Subject: Timber grapple for our forestry excavators

Hello,

We run 900 excavators on thinning, roadside clearance and log loading, and pay for every repair ourselves. We need a hydraulic timber grapple with its own rotator and hanger. We would take 400 a year, for new machines and as replacements.

It should have a grip area of 0.26 m² and carry 3,000 kg, as a bundle or as one log. It must also hold a single 100 mm stem firmly. The jaws should open at least 1,200 mm and close in under 2 seconds. To work between standing trees, it may measure no more than 550 mm along the log. The mass limit is 270 kg.

The boom ends in an eye 73 mm wide for a 35 mm pin. There are two double-acting circuits at 20 MPa, one giving 50 L/min and the other up to 15 L/min, with ISO 16028 couplers of size 12.5. There is no electric supply. The grapple must turn without end in both directions, with 1,100 N m and at 190 degrees a second. It must hang plumb with the boom's end tilted 40 degrees either way, and keep its grip when the driver lets go of the levers.

It works in bark, mud and snow, and is greased daily with an ordinary gun. Our field workshops have a press and hand tools. They must be able to renew worn pivots without welding or boring.

We aim to pay about €6,500 complete with hoses. We expect an ordinary attachment maker with machining, presses, welding, plate work, heat treatment and painting, and suppliers of forgings, mouldings, castings, gears, springs and hydraulics.

Regards,
Fleet engineering

The designer's answer:

**What 3,000 kg asks of the jaws**

The load weighs 29.4 kN. I set the jaw pivots 580 mm apart. A bundle midway between them gives each jaw 14.7 kN at 290 mm, or 4.3 kN m. A single log lies in one jaw and asks 8.5 kN m of it. Above the jaws everything carries about 32 kN, as the grapple's own weight is added. The hanger swings until that load is central.

The 2 second limit allows 1.67 L of oil at 50 L/min. A 250 mm stroke in a 100 mm bore takes 1.96 L, which is too much. An 80 mm bore takes 1.26 L and pushes with 100 kN at 20 MPa.

**One cylinder for two jaws**

Two short cylinders anchored on the frame would use the same oil, but need twice the glands, seals and hoses, and still something to keep the jaws in step. One cylinder floating between levers on the jaws uses both its ends, which suits the price. Fully shut, its levers are 41 and 49 mm long, so 100 kN × 90 mm gives 9.0 kN m, or 4.5 kN m a jaw.

Gear segments could tie the jaws together, but across 580 mm each would need a 290 mm radius, in the cylinder's room. A crossed link, 585 mm between centres, does it instead. When one log stalls the inner jaw, the link is pulled with 100.5 × 41.0/31.4 = 131 kN; with the outer jaw alone it is pushed with 132 kN. Its 50 × 25 mm bar buckles at π²EI/L² = 394 kN.

The rod is 56 mm thick. It leaves 51 kN for opening, and the jaws open in about half the closing time. The return flow is then nearly twice the supply, which the size 12.5 couplers and the 9 mm oil ways have to pass. I still have to work out what pressure that costs.

**Bundles and thin stems**

Jaws that meet tip to tip leave a hole that a 100 mm stem rolls about in. These pass each other: the outer jaw is 420 mm wide and the inner 350 mm, with 20 mm between their tines on each side. The inner jaw turns 112° and the outer 106°, so the outer tip goes under the inner jaw's back. Shut, the inner tines press a thin stem against two saddle plates under the frame.

Each jaw has two laser-cut tines, a cross tube of 80 × 12 mm, three lever ears, a gusset and a bevelled tip plate. Tines, tips, middle ears and the outer jaw's near ear are wear steel of 450 HB. The tines rub on stones, and the middle ears take load from both cylinder and link. If one log stalls the outer jaw alone fully shut, I estimate 351 MPa at the tapped holes of its near ear, about the yield of S355. The wear steel yields at about three times the stress, and thicker plate would eat into the mass limit. The other three ears are 15 mm S355.

**Pivots that a field workshop can renew**

A through pin at each pivot would be simplest, but with the jaws shut the barrel's underside comes within 2 mm of the inner pivot's axis. So each jaw turns on two short 40 mm pins and the middle stays free. Flats on each pin lock into a screwed retainer, so the pin turns with the jaw and wear goes into bronze bushes in the frame. These are pressed out and in. The pins are hardened 42CrMo4, and each pivot pin is greased through its end.

The eyes of cylinder and link have longer bushes for pins of the same size. At the cylinder, 100 kN on two 40 mm bushes is 31 MPa. The frame's bushes see more: if one log stalls the outer jaw fully shut, the inner jaw's four, each 20 mm long, carry 100.5 + 132 kN, or 73 MPa on average. Their wear under such loads has to be tested before release.

**A frame of folded plate**

A cast frame would need large patterns and much machining for 400 a year. Laser-cut plate needs no tooling: two 8 mm sides, a folded 10 mm hood and a rolled belly. Windows and belly openings let bark fall out. A 20 mm seat under the hood spans the sides and takes the rotator's four M16 bolts. Treated as a simple beam, it sees 16 kN × 30 mm over 9,300 mm³, or 52 MPa, beside its centre hole.

Weldments are bored after welding, because heat would pull finished holes out of line.

**Turning without end**

A small 50 cm³ motor would need a gear of about 7:1, a slewing ring and a cover against bark. A direct vane motor has none of these. Its bore has two lobes of 59 mm radius between lands of 50 mm, and is 56 mm high: 2π(59² − 50²) × 56 = 345 cm³ a turn, or 1,099 N m at 20 MPa.

Five vanes don't balance each other. I estimate 41 kN of side force, carried by a bronze bush above the rotor and one below. A 51114 thrust bearing carries the hanging load and the oil's thrust, an estimated 58 kN against a static rating of 127 kN.

Grinding a two-lobed cam takes a special machine, so the lobes are lapped after hardening; only the sealing lands are ground. The top cover combines lug, ports and oil galleries, and is the one casting: ductile iron in sand, with 2° draft. Stator and shaft are hardened 42CrMo4, and the bottom cover is turned C45.

The jaws' oil passes through two bores in the shaft, so no hose twists. A split flange clamps the shaft's foot, and a tapered wedge secures it.

**Hanging plumb, and the hoses**

Two crossed pins let the grapple swing both ways. Four like cheeks of 20 mm are slotted together and welded into a box. Beside the bores, 32 kN over 2 × 20 × 37 mm² is 22 MPa.

The barrel's base moves 124 mm as the jaws close, so two hoses run from the shaft's foot to the cylinder in loops that roll. Four feed hoses run from the top cover to the couplers, long enough for 45° of swing both ways.

**Assembly and service**

Frame, jaws, link, cylinder parts and hanger are welded, machined and painted before bushes go in. The rotator is built from its bottom cover up and bolted to the frame. The outer jaw, with cylinder and link, slides through the frame. The inner jaw follows; its base pin goes in through an opening in the far side, its link pin through a slot in the tine. The two jaw hoses go onto the shaft's foot before the jaws come in, and onto the cylinder afterwards. Feed hoses and hanger come last.

For new seals, the gland and piston unscrew with pin spanners. Nine standard nipples take the daily grease.

**Check against the brief**

- Grip area 0.26 m²: laid out for this as the tips meet; to be confirmed on the first jaws.
- 3,000 kg: to be tested. Fully shut, the jaws give 4.5 kN m against 4.3 for a centred bundle; for one log the inner gives 9.9 against 8.5 but the outer only 8.3, before friction. The bundle's margin is only 5%. A 3,000 kg log or bundle keeps the jaws well short of shut, though: where the tips meet, a bundle gets at least 100.5 × 74 = 7.4 kN m from each jaw, and one log gets 100.5 × 78 + 102 × 71 = 15.1 kN m from the outer jaw. With the oil locked in as below, barrel, link and ears have to be worked out for the peaks as a load bounces.
- 100 mm stem: about 88 mm by the layout; to be tested.
- Opening 1,200 mm: met, about 1,380 mm between the tip plates.
- Closing under 2 s: met, 1.5 to 1.6 s.
- 550 mm along the log: met by jaws and frame, 478 mm over the nipples. Missed above them when the rotator stands a quarter turn round, as the feed hoses then bow out about 370 mm to one side. A guide on the hanger must keep them within 275 mm of the middle; their length and bends at full swing have to be worked out again.
- 270 kg: to be weighed. I set out to reach 207 kg; adding up the pieces gives an estimated 238 kg.
- Endless turning: met. 1,100 N m: missed, as 1,099 N m is before friction. Stator, rotor and vanes must be taller by what friction takes, to be measured on a first rotator.
- 190 degrees a second: met at light load, with 11 L/min. At full torque an estimated 6 L/min leaks past the vanes, so 15 L/min gives about 156 degrees a second: missed. A taller stator slows it further. Do you need full speed at full torque, or only at light load?
- Plumb at 40°: met, 45° both ways.
- Grip with levers released: missed. Trapped oil holds the jaws, so this depends on the carrier's valves. There is no holding valve on the grapple, and a burst hose drops the load. A pilot-operated check valve must sit directly on the cylinder's base port; its room there has to be worked out.
- Boom eye, couplers, no electrics, ordinary grease gun: met, with a 75 mm fork for the 73 mm eye, a 35 mm pin, ISO 16028 couplers of size 12.5 and DIN 71412 nipples.
- Bark, mud and snow: not shown yet. The rod has a wiper and the rotator's shaft a V-ring; both need a trial in the forest.
- Pivots renewed without welding or boring: met, as all bushes are pressed in and screws or nuts hold the pins.
- €6,500 at 400 a year: not costed; suppliers' prices must be gathered before release. The single cylinder, the plate frame and the gearless rotator serve it.

Known weak spots: the rotator has no brake and creeps under steady torque. Can your drivers work with that, or must it hold still? Open tips are not for prying or lifting. The hanger's welded corners need a shaking test on a sample.

The model that follows doesn't have the check valve, the feed hoses' guide or the taller rotator yet. The check valve and the sums for a bouncing load must come before a first grapple lifts anything, because a load could fall without them. Hoses and rotator can be changed while the first grapples are tested, but before release.

design.py (build123d, millimetres) builds the pieces and their assembly, and ends with product, the parts list, where each made piece names the folder of its shop programs. Its other words: bodies: what moves as one, the first standing still; joins: how the copies of a body hold; joints: a tree, each at 0 in the pose drawn; holds_by: the pair that keeps a setting, or hand, or load; flexible: thin and springy; stops: copies that meet at the end of a range; loops: pins that close a linkage; followers: pushed along until they touch; springs: their two ends; cables: drawn only; order: each copy with the way it comes from, and how far; show: about six seconds of the product at work; stands: false if it is held, hung or bolted down; mounted: what a wall, door or bench holds; part_of: the larger machine; carries: the load of its use; yearly: how many are made in a year; spec: the ratings, loads, sizes and flows of such a product; drives: what moves each axis; tools: tool points with their payload. Part 1 of 3:

FILE: design.py
"""Timber grapple of 0.26 m2 with vane rotator and hanger, fully open."""
from math import acos, atan2, cos, degrees, dist, radians, sin, sqrt, tan

from build123d import *


# ---------------------------------------------------------------- linkage
PIVOT_X, PIVOT_Z = 290, 582
# Points of a jaw: outward from its pivot, and up.
SHARED_AT = (-58, 56)       # outer jaw: rod eye and link
BASE_AT = (-67, 33)         # inner jaw: cylinder base
LINK_AT = (53, -53)         # inner jaw: link
SHUT = dist((0, 0), (2 * PIVOT_X + SHARED_AT[0] + BASE_AT[0], SHARED_AT[1] - BASE_AT[1]))
LINK_RUN, LINK_RISE = 2 * PIVOT_X + SHARED_AT[0] + LINK_AT[0], SHARED_AT[1] - LINK_AT[1]
LINK_CENTRES = dist((0, 0), (LINK_RUN, LINK_RISE))
STROKE = 250
OUTER_TRAVEL, INNER_TRAVEL = 106, 112      # the inner jaw leads by 5 to 11 degrees, so that the outer tip passes under its back
WELD_GAP = 0.4              # on the diameter, where a tube stands in a cut hole
END_PLAY = 1                # at each face of a joint: one side is machined to width, the other welded to ISO 13920 A

# ---------------------------------------------------------------- frame
FRAME_HALF, FRAME_TOP = 142, 238
SIDE_T, SIDE_CREASE, SIDE_LEAN, SIDE_BEND_R = 8, 95, 12, 18
SIDE_FOOT = [(278, 56, 60), (340, 36, 46), (340, -18, 46), (236, -136, 25)]     # x, up, radius
ARCH_APEX, ARCH_R = -123, 3000
WINDOW_L, WINDOW_H, WINDOW_AT = 244, 82, -12
ACCESS_PIN_R, ACCESS_R = 21, 10                                                 # the base pin and its screws go in through a drop-shaped opening in the far side
SOCKET_HOLE, SOCKET_HOLE_AT = 48, (132, 67)                                     # in the far side's head, for the rod port's banjo bolt
HOOD_T, HOOD_CORNER, HOOD_SLOPE, HOOD_BEND_R, HOOD_END = 10, 145, 53, 22, 120
PORTAL_TOP, PORTAL_LEG, PORTAL_R = 192, 22, 60
PILOT_D, BOLT_PITCH, BOLT_D, BOLT_CLEAR = 60.5, 152, 16, 18                    # 4 x M16 on a square; a socket passes beside the rotator
SEAT_L, SEAT_T, SEAT_R = 200, 20, 6                                             # it spans from side to side
BELLY_T, BELLY_ANGLE, BELLY_UP = 8, 8.2, -122
BELLY_OPENINGS, OPENING_W, OPENING_R = [(-155, 60), (0, 130), (155, 60)], 150, 25       # middle and length; bark falls out, and a socket reaches the hose ends
# The shut inner jaw clamps stems from 88 mm against two saddle plates under the belly; two ribs carry them to the sides
SADDLE_T, SADDLE_Y, SADDLE = 10, 22, [(125, -100, 0), (125, -158, 15), (0, -240, 200)]
RIB_T, RIB_H, RIB_X = 10, 50, 95

# ---------------------------------------------------------------- jaws
PLATE_T = 15
OUTER_HALF, INNER_HALF = 210, 175
OUTER_TINE = [(-46, -144, 30), (-46, 26, 46), (62, 124, 55), (335, 60, 520), (545, -165, 300), (512, -410, 400), (434, -538, 8),
              (414, -528, 8), (454, -410, 340), (440, -215, 250), (275, -62, 220), (128, -78, 130), (55, -148, 60)]
INNER_TINE = [(-52, -146, 12), (-50, 24, 50), (28, 140, 50), (335, 86, 400), (502, -160, 300), (468, -370, 500), (416, -494, 8),
              (397, -488, 8), (402, -330, 900), (385, -160, 220), (270, -54, 160), (135, -60, 100), (60, -130, 110)]
SLOT_W, OUTER_SLOT, INNER_SLOT = 42, ((14, -76), (58, -62)), (-25, -65)         # ends; start and sweep about the pivot
TUBE_D, TUBE_WALL, TUBE_PROUD = 80, 12, 3
OUTER_TUBE_AT, INNER_TUBE_AT = (82, 66), (52, 84)
EAR_Y, MIDDLE_EAR_Y = 93, 13                                                    # faces nearest the middle
EAR_R, EAR_PIVOT_R, MIDDLE_EAR_T = 38, 42, 20
EAR_FOOT_AT, EAR_FOOT_R = 44, 28                                                # each ear wraps under its tube and ends on the gusset
EAR_SHOULDER_AT = (-52, 62)                                                     # the two ears of the base pin rise above it
OUTER_ROOT, INNER_ROOT = (OUTER_TUBE_AT, 34), ((46, 88), 30)                    # the circles in the tubes that the ears' edges run to
GUSSET_T, GUSSET_DROP, GUSSET_STRIP, GUSSET_ARM, GUSSET_SPLAY, GUSSET_R = 10, 22, 42, 135, 40, 60
OUTER_GUSSET_SLOPE, INNER_GUSSET_SLOPE = -20, -9
TIP_T, TIP_THROAT, TIP_ARM, TIP_SPLAY, TIP_R, TIP_LAND, TIP_BEVEL = 12, 56, 135, 40, 65, 4.5, 35
OUTER_TIP_AT, OUTER_TIP_SLOPE, OUTER_LIP_R = (424, -532), 70, 400
INNER_TIP_AT, INNER_TIP_SLOPE, INNER_LIP_R = (406, -490), 83, 310
HORN = 6                    # blunt end of a gusset's or tip plate's arm
PIVOT_BOSS_D, PIVOT_BOSS_L = 80, 12
SPACER_D, SPACER_L = 70, OUTER_HALF - INNER_HALF

# ---------------------------------------------------------------- pins and bushes
PIN_D, PIN_END_D, PIN_PLAY = 40, 35, 0.1
PIN_FLOAT = 0.8                                                                 # ears are welded on spacer tubes, and the pivot bosses faced afterwards
TANG_D, TANG_FLATS, TANG_PLAY = 30, 24, 0.4
RETAINER_D, RETAINER_T, RETAINER_LOBE, RETAINER_PCD, RETAINER_SCREW, RETAINER_HOLE = 56, 5, 19, 56, 8, 9
SCREW_RELIEF = 3.5                                                              # the threads under a retainer start so deep, and its screws stretch over more than their diameter
TAP_RUN_OUT = 10                                                                # holes in each tine, under its boss's threads, take the tips of drill and tap
PIVOT_SCREWS = (0, 120, 240)                                                    # degrees from where a retainer points
FLAG_SCREWS = (-20, 20)                                                         # the linkage's pins have flags, whose two screws stand on the ear's unloaded side
PIVOT_CLOCK, SHARED_CLOCK, BASE_CLOCK, LINK_CLOCK = 90, 276, 154, 65            # where each retainer points
OUTER_PIN_L, INNER_PIN_L = OUTER_HALF + PIVOT_BOSS_L - EAR_Y, INNER_HALF + PIVOT_BOSS_L - EAR_Y
SHARED_PIN_L, BASE_PIN_L, LINK_PIN_L = 2 * (EAR_Y + PLATE_T), EAR_Y + PLATE_T + MIDDLE_EAR_Y + MIDDLE_EAR_T, EAR_Y + PLATE_T - MIDDLE_EAR_Y
BUSH_SEAT, BUSH_GRIP, BUSH_FLANGE_D, BUSH_FLANGE_T = 44, 0.08, 60, 2
SHORT_BUSH, LINK_BUSH, LONG_BUSH = 20, 26, 40
FRAME_BOSS_D, FRAME_BOSS_L = 70, 44
FRAME_BOSS_Y = INNER_HALF - PLATE_T - END_PLAY - BUSH_FLANGE_T - FRAME_BOSS_L
GREASE_AT, GREASE_HOLE = FRAME_BOSS_Y + FRAME_BOSS_L / 2 - EAR_Y, 5             # from a pivot pin's small end
NIPPLE_D, NIPPLE_DRILL, NIPPLE_TAP = 10, 9, 9                                   # DIN 71412, M10 x 1
EYE_D, EYE_ROOM = 70, 2 * (BUSH_FLANGE_T + END_PLAY)
CYLINDER_EYE_L, LINK_EYE_L = EAR_Y + MIDDLE_EAR_Y - EYE_ROOM, EAR_Y - MIDDLE_EAR_Y - MIDDLE_EAR_T - EYE_ROOM
CYLINDER_Y, LINK_Y = (MIDDLE_EAR_Y - EAR_Y) / 2, (MIDDLE_EAR_Y + MIDDLE_EAR_T + EAR_Y) / 2
LINK_W, LINK_T = 50, 25                                                         # one jaw alone loads it with 132 kN, a third of what buckles it
LINK_END_W, LINK_FLARE, LINK_BLEND = 70, 120, 500                               # the bar widens toward its eyes
LINK_EYE_D, LINK_END_AT = 80, 25                                                # the bar ends in blunt horns, so far from the eyes' centres

# ---------------------------------------------------------------- cylinder 80/56, measured from the base pin
# Turned outlines are lists of (diameter, z); grooves are (diameter, z, width).
BORE, BARREL_D, ROD_D = 80, 95, 55.9
CAP_BACK, CAP_FACE, BARREL_START, BARREL_END, PISTON_FACE, GLAND_HEAD = 22, 50, 40, 402, 106, 6
GLAND_NOSE = PISTON_FACE + STROKE
GLAND_THREAD, ROD_THREAD, FINE_PITCH = 85, 42, 2                                # M85 x 2, M42 x 2
GLAND_THREAD_AT, ROD_THREAD_AT = (382, 398), (54, 84)
# The cap's seam is a 60 degree V through the wall; its root is fused onto the spigot
ROOT_D, BEVEL = BORE + 2, 4
# Cap and rod are hollowed to cradle their eyes, and the port bosses to sit on the barrel's full wall; all these seams lie open to the torch
EYE_CRADLE, PORT_CRADLE = EYE_D / 2 + WELD_GAP / 4, BARREL_D / 2 + WELD_GAP / 4
CAP_OUTSIDE = [(60, CAP_BACK), (BARREL_D, EYE_D / 2), (BARREL_D, BARREL_START - BEVEL), (ROOT_D, BARREL_START), (BORE - 0.2, BARREL_START), (BORE - 0.2, CAP_FACE - 1), (BORE - 2.2, CAP_FACE)]
BARREL_OUTSIDE = [(ROOT_D, BARREL_START), (BARREL_D, BARREL_START + BEVEL), (BARREL_D, BARREL_END - 0.5), (BARREL_D - 1, BARREL_END)]
BARREL_RELIEF = (GLAND_THREAD + 0.6, GLAND_THREAD_AT[0] - 4, 4)
BARREL_INSIDE = [(BORE, BARREL_START), (BORE, BARREL_RELIEF[1] - 3), (GLAND_THREAD - FINE_PITCH, BARREL_RELIEF[1]), (GLAND_THREAD, BARREL_RELIEF[1]),
                 (GLAND_THREAD, BARREL_END - 0.5), (GLAND_THREAD + 1, BARREL_END)]
# Ports as (z, degrees from the top): the base's looks down through the belly, the rod side's up toward the far side
PORTS, PORT_HOLE = [(64, 180), (GLAND_NOSE + 5, -55)], 10
PORT_BOSS_D, PORT_BOSS_L, PORT_FOOT = 32, 16, 46
PORT_BOSS_OUTSIDE = [(PORT_BOSS_D - 3, 0), (PORT_BOSS_D, 1.5), (PORT_BOSS_D, PORT_BOSS_L - 0.5), (PORT_BOSS_D - 1, PORT_BOSS_L)]
G12, G12_PITCH, G38, G38_PITCH = 20.955, 1.814, 16.662, 1.337                   # ISO 228 G1/2 and G3/8
PISTON_NOSE, PISTON_PILOT = 68, 89
PISTON_OUTSIDE = [(64, CAP_FACE), (66, CAP_FACE + 1), (66, PISTON_NOSE), (BORE - 1.6, PISTON_NOSE), (BORE - 0.6, PISTON_NOSE + 0.5), (BORE - 0.6, PISTON_FACE - 0.5), (BORE - 1.6, PISTON_FACE)]
PISTON_INSIDE = [(ROD_THREAD + 1, CAP_FACE), (ROD_THREAD, CAP_FACE + 0.5), (ROD_THREAD, PISTON_PILOT), (45, PISTON_PILOT), (45, PISTON_FACE - 2), (46.4, PISTON_FACE)]
PISTON_GUIDES, PISTON_SEAL = [(77, 70.5, 10), (77, 93.5, 10)], (69, 83, 8)
ROD_END = SHUT - 27
ROD_OUTSIDE = [(ROD_THREAD - 3, ROD_THREAD_AT[0]), (ROD_THREAD, ROD_THREAD_AT[0] + 1.5), (ROD_THREAD, PISTON_PILOT + 1), (42.9, PISTON_PILOT + 1), (44.9, PISTON_PILOT + 3),
               (44.9, PISTON_FACE), (ROD_D - 3, PISTON_FACE), (ROD_D, PISTON_FACE + 4), (ROD_D, ROD_END - 4), (ROD_D - 8, ROD_END)]
# Back-up rings keep the O-rings out of their gaps: one on the dry side of the gland's, and one on each side of the rod's
BACK_UP_T = 1.4
ROD_RELIEF, ROD_O_RING = (39, ROD_THREAD_AT[1], 6), (40.2, 94.5, 4 + 2 * BACK_UP_T)
GLAND_SPIGOT, GLAND_END = GLAND_NOSE + 9, BARREL_END + GLAND_HEAD
GLAND_OUTSIDE = [(67, GLAND_NOSE), (68, GLAND_NOSE + 0.5), (68, GLAND_SPIGOT), (BORE - 1.1, GLAND_SPIGOT), (BORE - 0.1, GLAND_SPIGOT + 0.5), (BORE - 0.1, GLAND_THREAD_AT[0]),
                 (GLAND_THREAD - 3, GLAND_THREAD_AT[0]), (GLAND_THREAD, GLAND_THREAD_AT[0] + 1.5), (GLAND_THREAD, BARREL_END), (BARREL_D, BARREL_END), (BARREL_D, GLAND_END - 1), (BARREL_D - 2, GLAND_END)]
GLAND_O_RING, GLAND_RELIEF = (74.4, 367.5, 4.5 + BACK_UP_T), (82, GLAND_THREAD_AT[1], 4)
ROD_GUIDE, ROD_SEAL, ROD_WIPER = (59, 360, 15), (66, 383, 8), (64, 400, 5)
WIPER_MOUTH, WIPER_H = 61.5, 7.5                                                # ISO 6195 type A: the lip stands out through the mouth
GLAND_INSIDE = [(57.4, GLAND_NOSE), (56.4, GLAND_NOSE + 0.5), (56.4, ROD_WIPER[1]), (WIPER_MOUTH, ROD_WIPER[1]), (WIPER_MOUTH, GLAND_END - 0.5), (WIPER_MOUTH + 1, GLAND_END)]
SPANNER_HOLE, SPANNER_DEPTH, SPANNER_CLOCK, PISTON_SPANNER, GLAND_SPANNER = 6, 5, 45, 54, 74
LOCK_D, LOCK_L, LOCK_AT = 8, 10, 61                                             # a set screw locks the piston on the rod

# ---------------------------------------------------------------- rotator, measured up from the frame's top
FLANGE_W, FLANGE_T, FLANGE_R, HUB_D, HUB_TOP, SLIT_W = 186, 38, 14, 140, 60, 4
CLAMP_Y, CLAMP_SEATS = 47, [(-74, 16), (-34, 43)]                               # the screws' seats as (x, z)
CLAMP_BORE, CLAMP_CLEAR, CLAMP_TAP = 25, 17, 30                                 # M16, ISO 273 fine
WEDGE_D, WEDGE_Y, WEDGE_Z, WEDGE_FLAT, WEDGE_TAPER = 22, -29, 19, 7.5, 3
NOTCH_W = WEDGE_D + 0.6
WEDGE_SEAT, WEDGE_BORE, WEDGE_THREAD = -48, 31, 12
WEDGE_OUTSIDE = [(9.5, -72), (WEDGE_THREAD, -70.75), (WEDGE_THREAD, -38), (WEDGE_D - 2.1, -38), (WEDGE_D - 0.1, -37), (WEDGE_D - 0.1, 44), (WEDGE_D - 2.1, 45)]
WEDGE_RELIEF = (9.4, -42, 4)
BODY_D, BODY_FOOT, STATOR_AT, STATOR_H, STATOR_D = 176, 76, 121, 56, 168
COVER_AT = STATOR_AT + STATOR_H
STACK_PCD, STACK_SCREWS, STACK_CLOCK, STACK_SEAT, STACK_HOLE, STACK_BORE = 150, 8, 22.5, 87, 11, 17
DOWEL_D, DOWEL_L, DOWEL_DEPTH = 8, 70, 9
FLUTES, FLUTE_D, FLUTE_DEPTH = 16, 12, 3
SHAFT_D, SHAFT_FOOT, SHAFT_TOP, ROTOR_D, JOURNAL_D, JOURNAL_TOP, SPIGOT_D = 70, -36, 252, 100, 45, 206, 40
FOOT_D = 60                                                                     # the flange stops on the shoulder above it
BEARING_D, BEARING_H = 95, 18                                                   # 51114
# Rated load and oil thrust, 58 kN, sink the bearing by 0.05; its static rating is 127 kN. The rotor's rim stands back, 0.1 over the cover's floor
ROTOR_PLAY, RIM_RELIEF, TOP_PLAY = 0.04, 0.06, 0.02
# The shim closes the motor's floor above the bearing, and is ground to give the rotor its play; its rim and its seat are ground too, as their gap seals
SHIM_T, SHIM_BORE, SHIM_SEAT, SHIM_PLAY, JOURNAL_PLAY = 4, 70.1, 96, 0.06, 0.04
SHIM_H = SHIM_T + ROTOR_PLAY
SHIM_INSIDE = [(SHIM_BORE, 0), (SHIM_BORE, SHIM_H - 0.4), (SHIM_BORE + 0.8, SHIM_H)]
BEARING_AT = STATOR_AT - SHIM_T - BEARING_H
SHAFT_BUSH_D, SHAFT_BUSH_AT, SHAFT_BUSH_L, V_RING_TOP = 75, 83, 15, 68
SHAFT_SEAL, SEAL_LAND = (80, 71, 9), SHAFT_D + 0.5                              # the case has no drain and stands at up to 20 MPa; the seal's back-up ring closes this gap
BOTTOM_OUTSIDE = [(112, 62), (120, 66), (120, BODY_FOOT), (BODY_D - 4, BODY_FOOT), (BODY_D, BODY_FOOT + 2), (BODY_D, STATOR_AT - 1), (BODY_D - 2, STATOR_AT)]
BOTTOM_INSIDE = [(87, 62), (86, 62.5), (86, V_RING_TOP), (SEAL_LAND, V_RING_TOP), (SEAL_LAND, SHAFT_BUSH_AT), (SHAFT_BUSH_D, SHAFT_BUSH_AT), (SHAFT_BUSH_D, BEARING_AT - 0.5),
                 (SHAFT_BUSH_D + 1, BEARING_AT), (BEARING_D - 0.02, BEARING_AT), (BEARING_D - 0.02, BEARING_AT + 6), (SHIM_SEAT, BEARING_AT + 7),
                 (SHIM_SEAT, STATOR_AT - 0.3), (SHIM_SEAT + 0.6, STATOR_AT)]
ROTOR_FOOT, ROTOR_TOP = STATOR_AT + ROTOR_PLAY, COVER_AT - TOP_PLAY
SHAFT_BELOW = [(FOOT_D - 3, SHAFT_FOOT), (FOOT_D - 0.06, SHAFT_FOOT + 3), (FOOT_D - 0.06, HUB_TOP), (SHAFT_D - 2, HUB_TOP), (SHAFT_D - 0.06, HUB_TOP + 2),
               (SHAFT_D - 0.06, BEARING_AT + 8), (SHAFT_D + 0.02, BEARING_AT + 9), (SHAFT_D + 0.02, ROTOR_FOOT)]
ROTOR_RIM = [(SHIM_SEAT - SHIM_PLAY, ROTOR_FOOT), (SHIM_SEAT - SHIM_PLAY, ROTOR_FOOT + RIM_RELIEF), (ROTOR_D - 0.1, ROTOR_FOOT + RIM_RELIEF)]
SHAFT_ABOVE = [(ROTOR_D - 0.1, ROTOR_TOP), (JOURNAL_D - JOURNAL_PLAY, ROTOR_TOP), (JOURNAL_D - JOURNAL_PLAY, JOURNAL_TOP - 1), (JOURNAL_D - 2, JOURNAL_TOP),
               (SPIGOT_D - 0.1, JOURNAL_TOP), (SPIGOT_D - 0.1, SHAFT_TOP - 3), (SPIGOT_D - 2.5, SHAFT_TOP)]
# Five vanes in two lobes push the rotor aside with 41 kN: 19 MPa on the journal's bush and 16 on the shaft's, both in oil
JOURNAL_SEAT, JOURNAL_BUSH_L = 55, 30                                           # ISO 4379, 45 x 55 x 30
# Two galleries in the bush's seat each join two opposite motor ports; the bush, pressed in at 27 MPa, closes and parts them without a gap
GALLERY_Z, GALLERY_D, GALLERY_W, GALLERY_MOUTH = (186, 198), 65, 6, 62
FOOT_PORT_X, FOOT_BORE, FOOT_BORE_TOP, HEAD_BORE_X, HEAD_BORE, HEAD_BORE_END = 16, 15, 118, 9.5, 12.5, 110
SHAFT_PLUG, PLUG_D, PLUG_L, PIPE_TAP, OIL_WAY = 14, 10, 8, 14, 9                # DIN 906 M14 x 1.5 and M10 x 1
# Two lobes, together 345 cm3 a turn: 1,100 N m at 20 MPa
# The lands are ground. No machine here grinds a cam, so lobes and ramps are lapped after hardening
CAM_MAJOR, CAM_MINOR, CAM_DWELL, CAM_BLEND = 59, 50, 40, 15
CAM_LAND = CAM_DWELL + degrees(acos((CAM_MINOR - CAM_BLEND) / (CAM_MAJOR - CAM_BLEND)))
STACK_GROOVE = (124.2, 130.8, 1.9)                                              # inside, outside, depth for 125 x 2.5; both grooves look up
VANES, VANE_T, VANE_H, VANE_L, VANE_PLAY, VANE_FLOOR = 5, 10, 21, STATOR_H - 2 * ROTOR_PLAY, 0.08, 28.5
SLOT_R, SLOT_L = 3.2, STATOR_H + 7                                              # a vane's slot runs out inside the shim
HEEL_CHAMFER = 0.5                                                              # at a land, a vane's heel clears the unground corners of its slot
# A vane has two lips; the oil between them reaches its heel through three holes, so pressure can't lift it off the stator
LIP_R, LIP_GROOVE, BALANCE_HOLE = 1.5, 3, 3
LIP_Y = VANE_T / 2 - LIP_R
SPRING_D, SPRING_WIRE, SPRING_COILS, SPRING_FREE = 5.5, 0.7, 27, 43             # long and soft, as it makes two strokes a turn
SPRING_HOLE, SPRING_PITCH, SPRING_FLOOR, SPRING_SUNK = 6, 18, 19, 15            # pockets in rotor and vane guide each spring
COVER_RIM, BLOCK_W, BLOCK_R, BLOCK_TOP, DRAFT, CAST_FILLET = 210, 124, 16, 274, 2, 4
LUG_W, LUG_CAST_W, LUG_FOOT, LUG_R, LUG_Z, LUG_FACED = 73, 84, 100, 38, 318, 280
HANGER_PIN_D, LUG_BUSH_D, LUG_BUSH_L = 35, 39, 30
SWIVEL_TOP = 261
SEAT_TOP = COVER_AT + JOURNAL_BUSH_L
COVER_INSIDE = [(JOURNAL_SEAT + 0.6, COVER_AT), (JOURNAL_SEAT, COVER_AT + 0.3), (JOURNAL_SEAT, SEAT_TOP), (SPIGOT_D + 1, SEAT_TOP), (SPIGOT_D, SEAT_TOP + 0.5), (SPIGOT_D, SWIVEL_TOP)]
SWIVEL_SEALS, SWIVEL_RING = [(47, 213, 3.2), (47, 239, 3.2)], (56, 221, 14)
KIDNEY_R, KIDNEY_START, KIDNEY_SWEEP, KIDNEY_W, KIDNEY_DEPTH, KIDNEY_PORT = 54.5, 45, 27, 8, 4, 57
PORT_FACE, PORT_FACED, PORT_ROW = 58, 215, 228
# G3/8 ports as (y, z, x where the drilling ends): turn one way, close, turn the other way, open
ROTATOR_PORTS = [(-42, PORT_ROW, 25), (-12, PORT_ROW, 14), (42, PORT_ROW, 25), (14, 257, 8)]
GUARD_T, GUARD_W, GUARD_HALF, GUARD_REACH, GUARD_R, PAD_REACH, PAD_W, PAD_R = 8, 24, 91, 144, 70, 103, 36, 10
GUARD_SCREWS = [(0, -78), (0, 78), (-88, 0)]

# ---------------------------------------------------------------- hanger
CHEEK_T, CHEEK_R, FORK_GAP, HANGER_CENTRES = 20, 36, LUG_W + 2 * END_PLAY, 134
FORK_W, HANGER_THREAD = FORK_GAP + 2 * CHEEK_T, 20
# The cheeks of the two forks are slotted into each other and form a box, so each fork braces the other
CHEEK_HORN, CHEEK_LAP, CHEEK_CORNER = 15, 40, 5
HANGER_SHANK = FORK_W + END_PLAY    # the nut tightens on the pin's shoulder and leaves the fork unbent
HANGER_PIN_END, HANGER_HEAD, HANGER_HEAD_T, HANGER_WASHER_T = -HANGER_SHANK - 31, 49, 8, 4
HANGER_PIN_OUTSIDE = [(16.5, HANGER_PIN_END), (HANGER_THREAD, HANGER_PIN_END + 1.75), (HANGER_THREAD, -HANGER_SHANK), (HANGER_PIN_D - 2.1, -HANGER_SHANK), (HANGER_PIN_D - PIN_PLAY, 1 - HANGER_SHANK),
                      (HANGER_PIN_D - PIN_PLAY, 0), (HANGER_HEAD, 0), (HANGER_HEAD, HANGER_HEAD_T - 1.5), (HANGER_HEAD - 3, HANGER_HEAD_T)]
HANGER_PIN_RELIEF = (34, -2, 2)
HEAD_FLAT, STOP_GAP, STOP_L, STOP_W = 19, 0.5, 50, 15       # a flat on each pin's head lies against a stop on the cheek, so only the bushes wear
NUT_FLATS, NUT_BODY, NUT_H, NUT_CROWN, NUT_SLOT = 30, 16, 22, 28, 4.5           # castle nut DIN 935 M20
SPLIT_PIN_D, SPLIT_PIN_AT = 4, HANGER_SHANK + HANGER_WASHER_T + NUT_BODY + 3    # ISO 1234, 4 x 36
SWING = 45

# ---------------------------------------------------------------- hydraulic fittings
# thread, banjo's diameter and height, bonded seal's diameter and thickness, spanner size, head
SMALL_BANJO, LARGE_BANJO = (G38, 28, 20, 23.8, 2, 22, 8), (G12, 34, 24, 28.6, 2.5, 27, 9)
BANJO_REACH, FERRULE_D, FERRULE_L, HOSE_D, HOSE_BORE, STUD_L = 72, 23.5, 40, 20, 10, 12
SHAFT_HOSE_HEADINGS, BARREL_HOSE_HEADINGS = (-37, 218), (170, 0)                # closing line, opening line
ADAPTER_HEX, ELBOW_START, ELBOW_R, ELBOW_ANGLE, ELBOW_TAIL, FEED_D = 8, 24, 20, 45, 36, 17
COUPLER_X, COUPLER_RISE, FEED_BOW = 150, 138, 218
COUPLER_D, COUPLER_HEX, COUPLER_NOSE, COUPLER_L = 30, 32, 24.5, 74              # ISO 16028, size 12.5
COUPLER_SPREAD = 1.5                                                            # they stand wider apart than the ports, to leave room for the carrier's halves
COUPLER_Z = LUG_Z + HANGER_CENTRES + COUPLER_RISE                               # the couplers stand on the boom, above its pin

UP = (0, 0, 1)
STANDING = (Align.CENTER, Align.CENTER, Align.MIN)
HANGING = (Align.CENTER, Align.CENTER, Align.MAX)


def polar(radius, angle):
    return Vector(radius * cos(radians(angle)), radius * sin(radians(angle)))


# ================================================================ sketches
def rounded(corners):
    """An outline through corners (x, y, radius)."""
    with BuildSketch() as outline:
        Polygon(*[corner[:2] for corner in corners], align=None)
        for x, y, radius in corners:
            if radius:
                fillet(outline.vertices().sort_by_distance((x, y, 0))[0], radius)
    return outline.sketch


def mirrored(corners):
    """Corners of the right half, followed by those of the left."""
    return corners + [(-x, y, radius) for x, y, radius in reversed(corners) if x]


def belt(circles):
    """The outline that a belt takes round circles (centre, radius), listed anticlockwise."""
    touches = []
    for (a, ra), (b, rb) in zip(circles, circles[1:] + circles[:1]):
        normal = degrees(atan2(b[1] - a[1], b[0] - a[0]) - acos((ra - rb) / dist(a, b)))
        touches += [Vector(a) + polar(ra, normal), Vector(b) + polar(rb, normal)]
    with BuildSketch() as outline:
        with BuildLine():
            for start, end, following in zip(touches[::2], touches[1::2], touches[2::2] + touches[:1]):
                Line(start, end)
                if (following - end).length > 0.001:
                    TangentArc(end, following, tangent=end - start)
        make_face()
    return outline.sketch


def half_section(outside, inside=None):
    """Half the section of a turned piece, between two outlines of (diameter, z)."""
    inside = inside or [(0, outside[0][1]), (0, outside[-1][1])]
    with BuildSketch(Plane.XZ) as section:
        Polygon(*[(d / 2, z) for d, z in outside + inside[::-1]], align=None)
    return section.sketch


def groove(size, open_to):
    """The section of a groove (diameter, z, width) that opens toward another diameter."""
    d, z, width = size
    return half_section([(d, z), (d, z + width)], [(open_to, z), (open_to, z + width)])


def broken(d, length, edge):
    """A round face with both edges broken; edge is negative in a bore."""
    return [(d - 2 * edge, 0), (d, abs(edge)), (d, length - abs(edge)), (d - 2 * edge, length)]


def hexagon(flats, z=0):
    with BuildSketch(Plane.XY.offset(z)) as outline:
        RegularPolygon(flats / 2, 6, major_radius=False)
    return outline.sketch


def drilled(d, depth, point):
    """Half the section of a drilled hole below z = 0, with its point."""
    return half_section([(0, -depth - d / 2 / tan(radians(point / 2))), (d, -depth), (d, 0)], [(0, 0)])


def blind_hole(d, depth, thread=0, thread_depth=0, point=140):
    """The room of a drilled, and perhaps tapped, hole below z = 0."""
    with BuildPart() as hole:
        revolve(drilled(d, depth, point))
        if thread:
            Cylinder(thread / 2, thread_depth, align=HANGING)
    return hole.part


def cradle(radius, at):
    """The room of a tube that lies along y at the height at."""
    with BuildPart() as tube:
        with Locations((0, 0, at)):
            Cylinder(radius, 4 * radius, rotation=(90, 0, 0))
    return tube.part


def screw_places(at, clock, screws=PIVOT_SCREWS):
    return [Vector(at) + polar(RETAINER_PCD / 2, clock + angle) for angle in screws]


# ================================================================ frame
def slope_x(up):
    """Where the frame's sloping end lies at a height."""
    return HOOD_CORNER + (FRAME_TOP - up) / tan(radians(HOOD_SLOPE))


def inside_half(up):
    """Half the room between the leaning sides at a height."""
    lean = radians(SIDE_LEAN)
    return FRAME_HALF - SIDE_T - SIDE_BEND_R * (1 - cos(lean)) - (up - SIDE_CREASE - SIDE_BEND_R * sin(lean)) * tan(lean)


CREASE_X = slope_x(SIDE_CREASE + 5)
SIDE_RISE = (FRAME_TOP - SIDE_CREASE - (SIDE_BEND_R + SIDE_T) * sin(radians(SIDE_LEAN))) / cos(radians(SIDE_LEAN))
HOOD_HALF = inside_half(FRAME_TOP - SIDE_T * sin(radians(SIDE_LEAN)))
HOOD_SETBACK = (HOOD_BEND_R + HOOD_T) * tan(radians(HOOD_SLOPE / 2))
HOOD_FLAT = HOOD_CORNER - HOOD_SETBACK


def side_foot():
    with BuildSketch() as outline:
        add(rounded(mirrored([(CREASE_X, SIDE_CREASE, 0), *SIDE_FOOT, (0, ARCH_APEX, ARCH_R)])))
        with Locations((0, WINDOW_AT)):
            SlotOverall(WINDOW_L, WINDOW_H, mode=Mode.SUBTRACT)
        with GridLocations(2 * PIVOT_X, 0, 2, 1):
            Circle((FRAME_BOSS_D + WELD_GAP) / 2, mode=Mode.SUBTRACT)
    return outline.sketch


def side_head():
    return rounded(mirrored([(CREASE_X, 0, 0), (HOOD_CORNER, SIDE_RISE, HOOD_BEND_R + HOOD_T)]))


def far_foot():
    with BuildSketch() as outline:
        add(side_foot())
        ways_in = [(Vector(BASE_AT), ACCESS_PIN_R), *[(at, ACCESS_R) for at in reversed(screw_places(BASE_AT, BASE_CLOCK, FLAG_SCREWS))]]
        add(belt([((-PIVOT_X - at.X, at.Y), radius) for at, radius in ways_in]), mode=Mode.SUBTRACT)
    return outline.sketch


def far_head():
    with BuildSketch() as outline:
        add(side_head())
        with Locations(SOCKET_HOLE_AT):
            Circle(SOCKET_HOLE / 2, mode=Mode.SUBTRACT)
    return outline.sketch


def side_plate(foot, head):
    bend = Axis((0, SIDE_CREASE, SIDE_T + SIDE_BEND_R), (1, 0, 0))
    with BuildPart() as side:
        extrude(foot, SIDE_T, dir=UP)
        revolve(side.faces().sort_by(Axis.Y)[-1], bend, SIDE_LEAN)
        extrude((Pos(0, SIDE_CREASE) * head).rotate(bend, SIDE_LEAN), SIDE_T, dir=Vector(UP).rotate(Axis.X, SIDE_LEAN))
    return side.part


def make_near_side():
    return side_plate(side_foot(), side_head())


def make_far_side():
    return side_plate(far_foot(), far_head())


def hood_top():
    with BuildSketch() as outline:
        Rectangle(2 * HOOD_FLAT, 2 * HOOD_HALF)
        Circle(PILOT_D / 2, mode=Mode.SUBTRACT)
        with GridLocations(BOLT_PITCH, BOLT_PITCH, 2, 2):
            Circle(BOLT_CLEAR / 2, mode=Mode.SUBTRACT)
    return outline.sketch


def hood_wall():
    """An end wall with its portal; x runs down the slope from the fold."""
    def down(up):
        return (FRAME_TOP - up) / sin(radians(HOOD_SLOPE)) - HOOD_SETBACK
    shoulder, foot = PORTAL_TOP + 22, inside_half(HOOD_END)
    half = [(0, HOOD_HALF, 0), (down(shoulder), inside_half(shoulder), 0), (down(HOOD_END), foot, 0),
            (down(HOOD_END), foot - PORTAL_LEG, 3), (down(PORTAL_TOP), HOOD_HALF - PORTAL_LEG, PORTAL_R)]
    return rounded(half + [(x, -y, radius) for x, y, radius in reversed(half)])


def make_frame_hood():
    fold = Axis((HOOD_FLAT, 0, -HOOD_BEND_R), (0, 1, 0))
    with BuildPart() as hood:
        extrude(hood_top(), HOOD_T, dir=UP)
        revolve(hood.faces().sort_by(Axis.X)[-1], fold, HOOD_SLOPE)
        wall = (Pos(HOOD_FLAT, 0) * hood_wall()).rotate(fold, HOOD_SLOPE)
        extrude(wall, HOOD_T, dir=Vector(UP).rotate(Axis.Y, HOOD_SLOPE))
        split(bisect_by=Plane.YZ)
        mirror(about=Plane.YZ)
    return hood.part


def make_rotator_seat():
    with BuildPart() as seat:
        with BuildSketch():
            RectangleRounded(SEAT_L, 2 * inside_half(FRAME_TOP - HOOD_T), SEAT_R)
        extrude(amount=SEAT_T)
        Hole(PILOT_D / 2)
        with GridLocations(BOLT_PITCH, BOLT_PITCH, 2, 2):
            Hole(BOLT_D / 2)
    return seat.part


def on_arch(along):
    """A place on the belly's underside, so far along its arch."""
    return Pos(0, 0, -ARCH_R) * Rot(0, degrees(along / ARCH_R), 0) * Pos(0, 0, ARCH_R)


BELLY_HALF = ARCH_R * radians(BELLY_ANGLE / 2)


def make_belly_plate():
    roll = Axis((0, 0, -ARCH_R), (0, 1, 0))
    with BuildPart() as belly:
        with BuildSketch(Plane.YZ):
            Rectangle(2 * (FRAME_HALF - SIDE_T), BELLY_T, align=(Align.CENTER, Align.MIN))
        revolve(axis=roll, revolution_arc=BELLY_ANGLE)
        for middle, length in BELLY_OPENINGS:
            with BuildSketch(Plane(on_arch(BELLY_HALF + middle))):
                RectangleRounded(length, OPENING_W, OPENING_R)
            extrude(amount=2 * BELLY_T, both=True, mode=Mode.SUBTRACT)
    return belly.part


def make_saddle():
    with BuildPart() as saddle:
        with BuildSketch():
            with Locations((0, BELLY_UP - ARCH_R)):
                Circle(ARCH_R)
            add(rounded(mirrored(SADDLE)[::-1]), mode=Mode.INTERSECT)
        extrude(amount=SADDLE_T)
    return saddle.part


def make_belly_rib():
    with BuildPart() as rib:
        with BuildSketch():
            Rectangle(2 * (FRAME_HALF - SIDE_T), RIB_H, align=(Align.CENTER, Align.MIN))
        extrude(amount=RIB_T)
    return rib.part


def sleeve(d, bore, length):
    """A turned tube with broken edges and a lead-in at each end of its bore."""
    return half_section(broken(d, length, 1), broken(bore, length, -1))


def make_frame_boss():
    with BuildPart() as boss:
        revolve(sleeve(FRAME_BOSS_D, BUSH_SEAT, FRAME_BOSS_L))
    return boss.part


# ================================================================ jaws
def tine_outline(corners, tube_at):
    with BuildSketch() as outline:
        add(rounded(corners))
        Circle(PIN_D / 2, mode=Mode.SUBTRACT)
        with Locations(screw_places(PIVOT_AT, PIVOT_CLOCK)):
            Circle(TAP_RUN_OUT / 2, mode=Mode.SUBTRACT)
        with Locations(tube_at):
            Circle((TUBE_D + WELD_GAP) / 2, mode=Mode.SUBTRACT)
    return outline.sketch


def make_outer_tine():
    with BuildPart() as tine:
        extrude(tine_outline(OUTER_TINE, OUTER_TUBE_AT), PLATE_T, dir=UP)
        with BuildSketch():
            SlotCenterPoint((Vector(OUTER_SLOT[0]) + OUTER_SLOT[1]) / 2, OUTER_SLOT[1], SLOT_W)
        extrude(amount=PLATE_T, mode=Mode.SUBTRACT)
    return tine.part


def make_inner_tine():
    with BuildPart() as tine:
        extrude(tine_outline(INNER_TINE, INNER_TUBE_AT), PLATE_T, dir=UP)
        with BuildSketch():         # the link pin and its two screws go in through this slot
            with BuildLine(mode=Mode.PRIVATE):
                path = CenterArc((0, 0), dist((0, 0), LINK_AT), *INNER_SLOT)
            SlotArc(path, SLOT_W)
        extrude(amount=PLATE_T, both=True, mode=Mode.SUBTRACT)
    return tine.part


def cross_tube(half):
    with BuildPart() as tube:
        Cylinder(TUBE_D / 2, 2 * (half + TUBE_PROUD))
        Hole(TUBE_D / 2 - TUBE_WALL)
    return tube.part


def make_outer_tube():
    return cross_tube(OUTER_HALF)


def make_inner_tube():
    return cross_tube(INNER_HALF)


PIVOT_AT = (0, 0)
OUTER_BACK, INNER_BACK = (OUTER_TUBE_AT, OUTER_GUSSET_SLOPE, OUTER_ROOT), (INNER_TUBE_AT, INNER_GUSSET_SLOPE, INNER_ROOT)
# Each ear: its jaw's back, its thickness, the circles of its outline, its bores (place, diameter), its retainer's tapped holes.
EARS = {
    "outer near": (OUTER_BACK, PLATE_T, [(SHARED_AT, EAR_R), (PIVOT_AT, EAR_PIVOT_R)], [(SHARED_AT, PIN_D), (PIVOT_AT, PIN_END_D)], screw_places(SHARED_AT, SHARED_CLOCK, FLAG_SCREWS)),
    "outer middle": (OUTER_BACK, MIDDLE_EAR_T, [(SHARED_AT, EAR_R), (PIVOT_AT, EAR_PIVOT_R)], [(SHARED_AT, PIN_D)], []),
    "outer far": (OUTER_BACK, PLATE_T, [(SHARED_AT, EAR_R), (PIVOT_AT, EAR_PIVOT_R)], [(SHARED_AT, PIN_END_D), (PIVOT_AT, PIN_END_D)], []),
    "inner near": (INNER_BACK, PLATE_T, [(EAR_SHOULDER_AT, EAR_R), (BASE_AT, EAR_R), (PIVOT_AT, EAR_PIVOT_R)], [(BASE_AT, PIN_END_D), (PIVOT_AT, PIN_END_D)], []),
    "inner middle": (INNER_BACK, MIDDLE_EAR_T, [(EAR_SHOULDER_AT, EAR_R), (BASE_AT, EAR_R), (LINK_AT, EAR_R)], [(BASE_AT, PIN_D), (LINK_AT, PIN_END_D)], screw_places(BASE_AT, BASE_CLOCK, FLAG_SCREWS)),
    "inner far": (INNER_BACK, PLATE_T, [(PIVOT_AT, EAR_PIVOT_R), (LINK_AT, EAR_R)], [(PIVOT_AT, PIN_END_D), (LINK_AT, PIN_D)], screw_places(LINK_AT, LINK_CLOCK, FLAG_SCREWS)),
}


def ear(which):
    (tube_at, slope, root), thickness, circles, bores, screws = EARS[which]
    under_gusset = Pos(*tube_at) * Rot(0, 0, slope) * Pos(0, -GUSSET_DROP - GUSSET_T)
    foot = (under_gusset * Pos(EAR_FOOT_AT, 0)).position
    with BuildPart() as lever:
        extrude(belt([root, *circles, ((foot.X, foot.Y), EAR_FOOT_R)]), thickness, dir=UP)
        with Locations(under_gusset):
            Box(TUBE_D, TUBE_D, thickness, align=Align.MIN, mode=Mode.SUBTRACT)
        for at, d in [(tube_at, TUBE_D + WELD_GAP / 2), *bores]:
            with Locations(at):
                Hole(d / 2)
        for at in screws:
            with Locations(at + (0, 0, thickness)):
                CounterBoreHole(RETAINER_SCREW / 2, RETAINER_HOLE / 2, SCREW_RELIEF)
    return lever.part


def make_outer_near_ear():
    return ear("outer near")


def make_outer_middle_ear():
    return ear("outer middle")


def make_outer_far_ear():
    return ear("outer far")


def make_inner_near_ear():
    return ear("inner near")


def make_inner_middle_ear():
    return ear("inner middle")


def make_inner_far_ear():
    return ear("inner far")


def horseshoe(half, start, throat, arm, splay, radius):
    return rounded(mirrored([(half, start, 0), (half, arm, 0), (half - HORN, arm, 0), (half - splay, throat, radius)]))


def gusset(half):
    with BuildPart() as plate:
        extrude(horseshoe(half - PLATE_T, 0, GUSSET_STRIP, GUSSET_ARM, GUSSET_SPLAY, GUSSET_R), GUSSET_T, dir=UP)
    return plate.part


def make_outer_gusset():
    return gusset(OUTER_HALF)


def make_inner_gusset():
    return gusset(INNER_HALF)


def lip_centre(half, lip_r):
    return sqrt(lip_r ** 2 - (half - PLATE_T) ** 2)


def tip_outline(half, lip_r):
    with BuildSketch() as outline:
        add(horseshoe(half - PLATE_T, -lip_r, TIP_THROAT, TIP_ARM, TIP_SPLAY, TIP_R))
        with Locations((0, lip_centre(half, lip_r))):
            Circle(lip_r, mode=Mode.INTERSECT)
    return outline.sketch


def tip_plate(half, lip_r):
    run = (TIP_T - TIP_LAND) / tan(radians(TIP_BEVEL))
    with BuildPart() as plate:
        extrude(tip_outline(half, lip_r), TIP_T, dir=UP)
        chamfer(plate.edges().filter_by(GeomType.CIRCLE).group_by(Axis.Z)[-1].sort_by(Axis.Y)[0], run, TIP_T - TIP_LAND, reference=plate.faces().sort_by(Axis.Z)[-1])
    return plate.part


def make_outer_tip():
    return tip_plate(OUTER_HALF, OUTER_LIP_R)


def make_inner_tip():
    return tip_plate(INNER_HALF, INNER_LIP_R)


def make_pivot_boss():
    with BuildPart() as boss:
        revolve(sleeve(PIVOT_BOSS_D, PIN_D, PIVOT_BOSS_L))
        with Locations((0, 0, PIVOT_BOSS_L)), Locations(screw_places(PIVOT_AT, 0)):
            CounterBoreHole(RETAINER_SCREW / 2, RETAINER_HOLE / 2, SCREW_RELIEF)
    return boss.part


def make_pivot_spacer():
    with BuildPart() as spacer:
        revolve(sleeve(SPACER_D, PIN_D, SPACER_L))
    return spacer.part


# ================================================================ pins and link
def pin_outside(length, last):
    """A stepped pin below its retainer's seat: the step bears on the last ear, the tang stands in the retainer."""
    d, end, step = PIN_D - PIN_PLAY, PIN_END_D - PIN_PLAY, last - length
    return [(end - 2, -length), (end, 1 - length), (end, step), (d - 1.6, step), (d, step + 1.5), (d, -PIN_FLOAT - 0.5), (d - 1, -PIN_FLOAT),
            (TANG_D, -PIN_FLOAT), (TANG_D, RETAINER_T - 0.5), (TANG_D - 1, RETAINER_T)]


def pin_relief(length, last):
    return (PIN_END_D - 1, last - length - 2, 2)


def pin(length, last=PLATE_T, greased=False):
    with BuildPart() as shaft:
        revolve(half_section(pin_outside(length, last)))
        revolve(groove(pin_relief(length, last), PIN_D), mode=Mode.SUBTRACT)
        with Locations((0, 0, -PIN_FLOAT)), GridLocations(0, TANG_FLATS + TANG_D, 1, 2):
            Box(TANG_D, TANG_D, 2 * RETAINER_T, align=STANDING, mode=Mode.SUBTRACT)
        if greased:
            with Locations((0, 0, RETAINER_T)):
                add(blind_hole(NIPPLE_DRILL, RETAINER_T + length - GREASE_AT + GREASE_HOLE, NIPPLE_D, NIPPLE_TAP), mode=Mode.SUBTRACT)
            with Locations(Plane.YZ.offset(PIN_D / 2)), Locations((0, GREASE_AT - length)):
                Cylinder(GREASE_HOLE / 2, PIN_D / 2, align=HANGING, mode=Mode.SUBTRACT)
    return shaft.part


def make_outer_pivot_pin():
    return pin(OUTER_PIN_L, greased=True)


def make_inner_pivot_pin():
    return pin(INNER_PIN_L, greased=True)


def make_shared_pin():
    return pin(SHARED_PIN_L)


def make_base_pin():
    return pin(BASE_PIN_L)


def make_link_pin():
    return pin(LINK_PIN_L, MIDDLE_EAR_T)


def retainer_plate(outline, screws):
    with BuildPart() as retainer:
        extrude(outline, RETAINER_T, dir=UP)
        with Locations(screw_places(PIVOT_AT, 0, screws)):
            Hole(RETAINER_HOLE / 2)
        with BuildSketch():
            Circle((TANG_D + TANG_PLAY) / 2)
            Rectangle(2 * TANG_D, TANG_FLATS + TANG_PLAY, mode=Mode.INTERSECT)
        extrude(amount=RETAINER_T, mode=Mode.SUBTRACT)
    return retainer.part


def make_retainer():
    with BuildSketch() as outline:
        Circle(RETAINER_D / 2)
        with Locations(screw_places(PIVOT_AT, 0)):
            Circle(RETAINER_LOBE / 2)
        fillet([v for v in outline.vertices() if abs(Vector(v).length - RETAINER_D / 2) < 0.01], RETAINER_T)
    return retainer_plate(outline.sketch, PIVOT_SCREWS)


def make_link_retainer():
    lobes = [((at.X, at.Y), RETAINER_LOBE / 2) for at in screw_places(PIVOT_AT, 0, FLAG_SCREWS)]
    return retainer_plate(belt([(PIVOT_AT, RETAINER_D / 2), *lobes]), FLAG_SCREWS)


def eye(d, length):
    """A bushed eye with a nipple's hole toward -x."""
    with BuildPart() as tube:
        revolve(sleeve(d, BUSH_SEAT, length))
        with Locations(Plane.YZ.offset(-d / 2)), Locations((0, length / 2)):
            Cylinder(NIPPLE_D / 2, d / 2, align=STANDING, mode=Mode.SUBTRACT)
    return tube.part


def make_link_eye():
    return eye(LINK_EYE_D, LINK_EYE_L)


def make_cylinder_eye():
    return eye(EYE_D, CYLINDER_EYE_L)

def make_link_bar():
    end = LINK_CENTRES / 2 - LINK_END_AT
    half = [(end - LINK_FLARE, -LINK_W / 2, LINK_BLEND), (end, -LINK_END_W / 2, 0), (end, LINK_END_W / 2, 0), (end - LINK_FLARE, LINK_W / 2, LINK_BLEND)]
    with BuildPart() as bar:
        with BuildSketch():
            add(rounded(mirrored(half)))
            with GridLocations(LINK_CENTRES, 0, 2, 1):
                Circle(LINK_EYE_D / 2 + WELD_GAP / 4, mode=Mode.SUBTRACT)
        extrude(amount=LINK_T)
    return bar.part


# ================================================================ cylinder
def make_base_cap():
    with BuildPart() as cap:
        revolve(half_section(CAP_OUTSIDE))
        add(cradle(EYE_CRADLE, 0), mode=Mode.SUBTRACT)
    return cap.part


def port_place(port, radius):
    """A place on a port's axis: z outward, x toward the base."""
    at, clock = port
    return Rot(0, 0, clock) * Pos(radius, 0, at) * Rot(0, 90, 0)


def make_barrel():
    with BuildPart() as barrel:
        revolve(half_section(BARREL_OUTSIDE, BARREL_INSIDE))
        revolve(groove(BARREL_RELIEF, BORE), mode=Mode.SUBTRACT)
        with Locations([port_place(port, 0) for port in PORTS]):
            Cylinder(PORT_HOLE / 2, BARREL_D, align=STANDING, mode=Mode.SUBTRACT)
    return barrel.part


def make_port_boss():
    with BuildPart() as boss:
        revolve(half_section(PORT_BOSS_OUTSIDE, broken(G12, PORT_BOSS_L, -0.3)))
        add(cradle(PORT_CRADLE, -PORT_FOOT), rotation=(0, 0, 90), mode=Mode.SUBTRACT)
    return boss.part


def make_piston():
    with BuildPart() as piston:
        revolve(half_section(PISTON_OUTSIDE, PISTON_INSIDE))
        for size in [*PISTON_GUIDES, PISTON_SEAL]:
            revolve(groove(size, BORE), mode=Mode.SUBTRACT)
        with Locations(Plane.YX.offset(-CAP_FACE)), PolarLocations(PISTON_SPANNER / 2, 4, SPANNER_CLOCK):
            add(blind_hole(SPANNER_HOLE, SPANNER_DEPTH), mode=Mode.SUBTRACT)
        with Locations(Plane.YZ), Locations((0, LOCK_AT)):
            Cylinder(LOCK_D / 2, BORE, align=STANDING, mode=Mode.SUBTRACT)
    return piston.part


def make_piston_rod():
    with BuildPart() as rod:
        revolve(half_section(ROD_OUTSIDE))
        for size in (ROD_RELIEF, ROD_O_RING):
            revolve(groove(size, ROD_D), mode=Mode.SUBTRACT)
        add(cradle(EYE_CRADLE, SHUT), mode=Mode.SUBTRACT)
    return rod.part


def make_gland():
    with BuildPart() as gland:
        revolve(half_section(GLAND_OUTSIDE, GLAND_INSIDE))
        for size in (GLAND_O_RING, GLAND_RELIEF):
            revolve(groove(size, BARREL_D), mode=Mode.SUBTRACT)
        for size in (ROD_GUIDE, ROD_SEAL, ROD_WIPER):
            revolve(groove(size, ROD_D), mode=Mode.SUBTRACT)
        with Locations((0, 0, GLAND_END)), PolarLocations(GLAND_SPANNER / 2, 4, SPANNER_CLOCK):
            add(blind_hole(SPANNER_HOLE, SPANNER_DEPTH), mode=Mode.SUBTRACT)
    return gland.part


# ================================================================ rotator
VANE_ANGLES = [360 / VANES * k for k in range(VANES)]
VANE_Z = STATOR_AT + STATOR_H / 2
STACK_PLACES = [polar(STACK_PCD / 2, STACK_CLOCK + 360 / STACK_SCREWS * k) for k in range(STACK_SCREWS)]
DOWEL_PLACES = [polar(STACK_PCD / 2, angle) for angle in (0, 180)]
FLUTE_PLACES = [polar(STATOR_D / 2 + FLUTE_D / 2 - FLUTE_DEPTH, 360 / FLUTES * (k + 0.5)) for k in range(FLUTES)]
# The four motor ports: angle, the gallery that each meets, and how high its riser is drilled.
MOTOR_PORTS = [(KIDNEY_PORT, GALLERY_Z[0], PORT_ROW + 2), (180 - KIDNEY_PORT, GALLERY_Z[1], GALLERY_Z[1] + 4),
               (180 + KIDNEY_PORT, GALLERY_Z[0], GALLERY_Z[0] + 4), (-KIDNEY_PORT, GALLERY_Z[1], PORT_ROW + 2)]
GALLERIES = [(GALLERY_D, z - GALLERY_W / 2, GALLERY_W) for z in GALLERY_Z]
KIDNEYS = [KIDNEY_START, 180 - KIDNEY_START - KIDNEY_SWEEP, 180 + KIDNEY_START, -KIDNEY_START - KIDNEY_SWEEP]
PLUG_AT = BODY_D / 2 - 2
STACK_TAP, GUARD_TAP, LUG_NIPPLE, LUG_NIPPLE_TILT = 23, 18, 6, 60
LUG_NIPPLE_SEAT = Pos(0, 0, LUG_Z) * Rot(-LUG_NIPPLE_TILT, 0, 0) * Pos(0, 0, LUG_R)      # on the flank, where the fork is open


def vane_heel(angle):
    """How far from the axis a vane's heel stands while it touches the stator, in a lobe or on a ramp."""
    from_lobe = abs((angle + 90) % 180 - 90)
    lean = radians(CAM_LAND - from_lobe)
    lips = sqrt((CAM_MAJOR - LIP_R) ** 2 - LIP_Y ** 2) if from_lobe <= CAM_DWELL else (CAM_MINOR - LIP_R - LIP_Y * sin(lean)) / cos(lean)
    return lips + LIP_R - VANE_H


def spring_length(angle):
    return vane_heel(angle) + SPRING_SUNK - SPRING_FLOOR


def make_flange():
    with BuildPart() as flange:
        with BuildSketch():
            RectangleRounded(FLANGE_W, FLANGE_W, FLANGE_R)
        extrude(amount=FLANGE_T)
        Cylinder(HUB_D / 2, HUB_TOP, align=STANDING)
        revolve(half_section(broken(FOOT_D, HUB_TOP, -1)), mode=Mode.SUBTRACT)
        with GridLocations(BOLT_PITCH, BOLT_PITCH, 2, 2):
            Hole(BOLT_CLEAR / 2)
        Box(SLIT_W, FLANGE_W, HUB_TOP, align=(Align.CENTER, Align.MIN, Align.MIN), mode=Mode.SUBTRACT)
        for x, z in CLAMP_SEATS:
            with Locations(Plane((x, CLAMP_Y, z), z_dir=(-1, 0, 0))):
                Cylinder(CLAMP_BORE / 2, FLANGE_W, align=STANDING, mode=Mode.SUBTRACT)
                Cylinder(CLAMP_CLEAR / 2, -x, align=HANGING, mode=Mode.SUBTRACT)
                add(blind_hole(BOLT_D - 2, CLAMP_TAP + 4 - x, BOLT_D, CLAMP_TAP - x), mode=Mode.SUBTRACT)
        with Locations(Plane.YZ.offset(WEDGE_SEAT)), Locations((WEDGE_Y, WEDGE_Z)):
            Cylinder(WEDGE_BORE / 2, FLANGE_W, align=HANGING, mode=Mode.SUBTRACT)
            Cylinder(WEDGE_D / 2, FLANGE_W, align=STANDING, mode=Mode.SUBTRACT)
    return flange.part


def make_wedge():
    with BuildPart() as wedge:
        revolve(half_section(WEDGE_OUTSIDE))
        revolve(groove(WEDGE_RELIEF, WEDGE_D), mode=Mode.SUBTRACT)
        with Locations(Pos(WEDGE_FLAT, 0, 0) * Rot(0, WEDGE_TAPER, 0) * Pos(0, 0, 5)):
            Box(WEDGE_D, WEDGE_D, 90, align=(Align.MIN, Align.CENTER, Align.CENTER), mode=Mode.SUBTRACT)
    return wedge.part


def make_rotor_shaft():
    with BuildPart() as shaft:
        revolve(half_section(SHAFT_BELOW + ROTOR_RIM + SHAFT_ABOVE))
        for angle in VANE_ANGLES:
            floor = Plane(polar(VANE_FLOOR, angle) + (0, 0, VANE_Z), x_dir=UP, z_dir=polar(1, angle))
            with BuildSketch(floor):
                RectangleRounded(SLOT_L, VANE_T + VANE_PLAY, SLOT_R)
            extrude(amount=ROTOR_D, mode=Mode.SUBTRACT)
            with Locations(floor), GridLocations(SPRING_PITCH, 0, 3, 1):
                Cylinder(SPRING_HOLE / 2, VANE_FLOOR - SPRING_FLOOR, align=HANGING, mode=Mode.SUBTRACT)
        with Locations(Pos(0, WEDGE_Y + WEDGE_FLAT, WEDGE_Z) * Rot(0, 0, WEDGE_TAPER)):
            Box(ROTOR_D, WEDGE_D, NOTCH_W, align=(Align.CENTER, Align.MAX, Align.CENTER), mode=Mode.SUBTRACT)
        with Locations([Plane((x, 0, SHAFT_FOOT), z_dir=(0, 0, -1)) for x in (FOOT_PORT_X, -FOOT_PORT_X)]):
            add(blind_hole(FOOT_BORE, FOOT_BORE_TOP - SHAFT_FOOT, G38, PIPE_TAP), mode=Mode.SUBTRACT)
        with Locations((-HEAD_BORE_X, 0, SHAFT_TOP)):           # opening oil comes from above the shaft
            add(blind_hole(HEAD_BORE, SHAFT_TOP - HEAD_BORE_END), mode=Mode.SUBTRACT)
        with Locations((HEAD_BORE_X, 0, SHAFT_TOP)):            # closing oil comes from the ring between the seals
            add(blind_hole(HEAD_BORE, SHAFT_TOP - HEAD_BORE_END, SHAFT_PLUG, PLUG_L + 2), mode=Mode.SUBTRACT)
        with Locations(Plane((HEAD_BORE_X, 0, PORT_ROW), z_dir=(1, 0, 0))):
            Cylinder(OIL_WAY / 2, SPIGOT_D, align=STANDING, mode=Mode.SUBTRACT)
    return shaft.part


def cam_outline(stock=0):
    """The stator's bore: two lobes, joined to two sealing lands by a blend and a straight ramp; stock stays on the lands."""
    blend = polar(CAM_MAJOR - CAM_BLEND, CAM_DWELL) + polar(CAM_BLEND, CAM_LAND)
    with BuildSketch() as outline:
        with BuildLine():
            lobe = CenterArc((0, 0), CAM_MAJOR, 0, CAM_DWELL)
            TangentArc(lobe @ 1, blend, tangent=lobe % 1)
            Line(blend, polar(CAM_MINOR, CAM_LAND))
            mirror(about=Plane.YZ)
            ThreePointArc(polar(CAM_MINOR, CAM_LAND), (0, CAM_MINOR - stock), polar(CAM_MINOR, 180 - CAM_LAND))
            mirror(about=Plane.XZ)
        make_face()
    return outline.sketch


def stack_groove(face):
    inside, outside, depth = STACK_GROOVE
    return groove((inside, face - depth, depth), outside)


def make_stator():
    with BuildPart() as stator:
        revolve(half_section(broken(STATOR_D, STATOR_H, 1)))
        extrude(cam_outline(), STATOR_H, dir=UP, mode=Mode.SUBTRACT)
        revolve(stack_groove(STATOR_H), mode=Mode.SUBTRACT)
        with Locations(STACK_PLACES):
            Hole(STACK_HOLE / 2)
        with Locations(FLUTE_PLACES):
            Hole(FLUTE_D / 2)
        with Locations(DOWEL_PLACES):
            Hole(DOWEL_D / 2)
    return stator.part
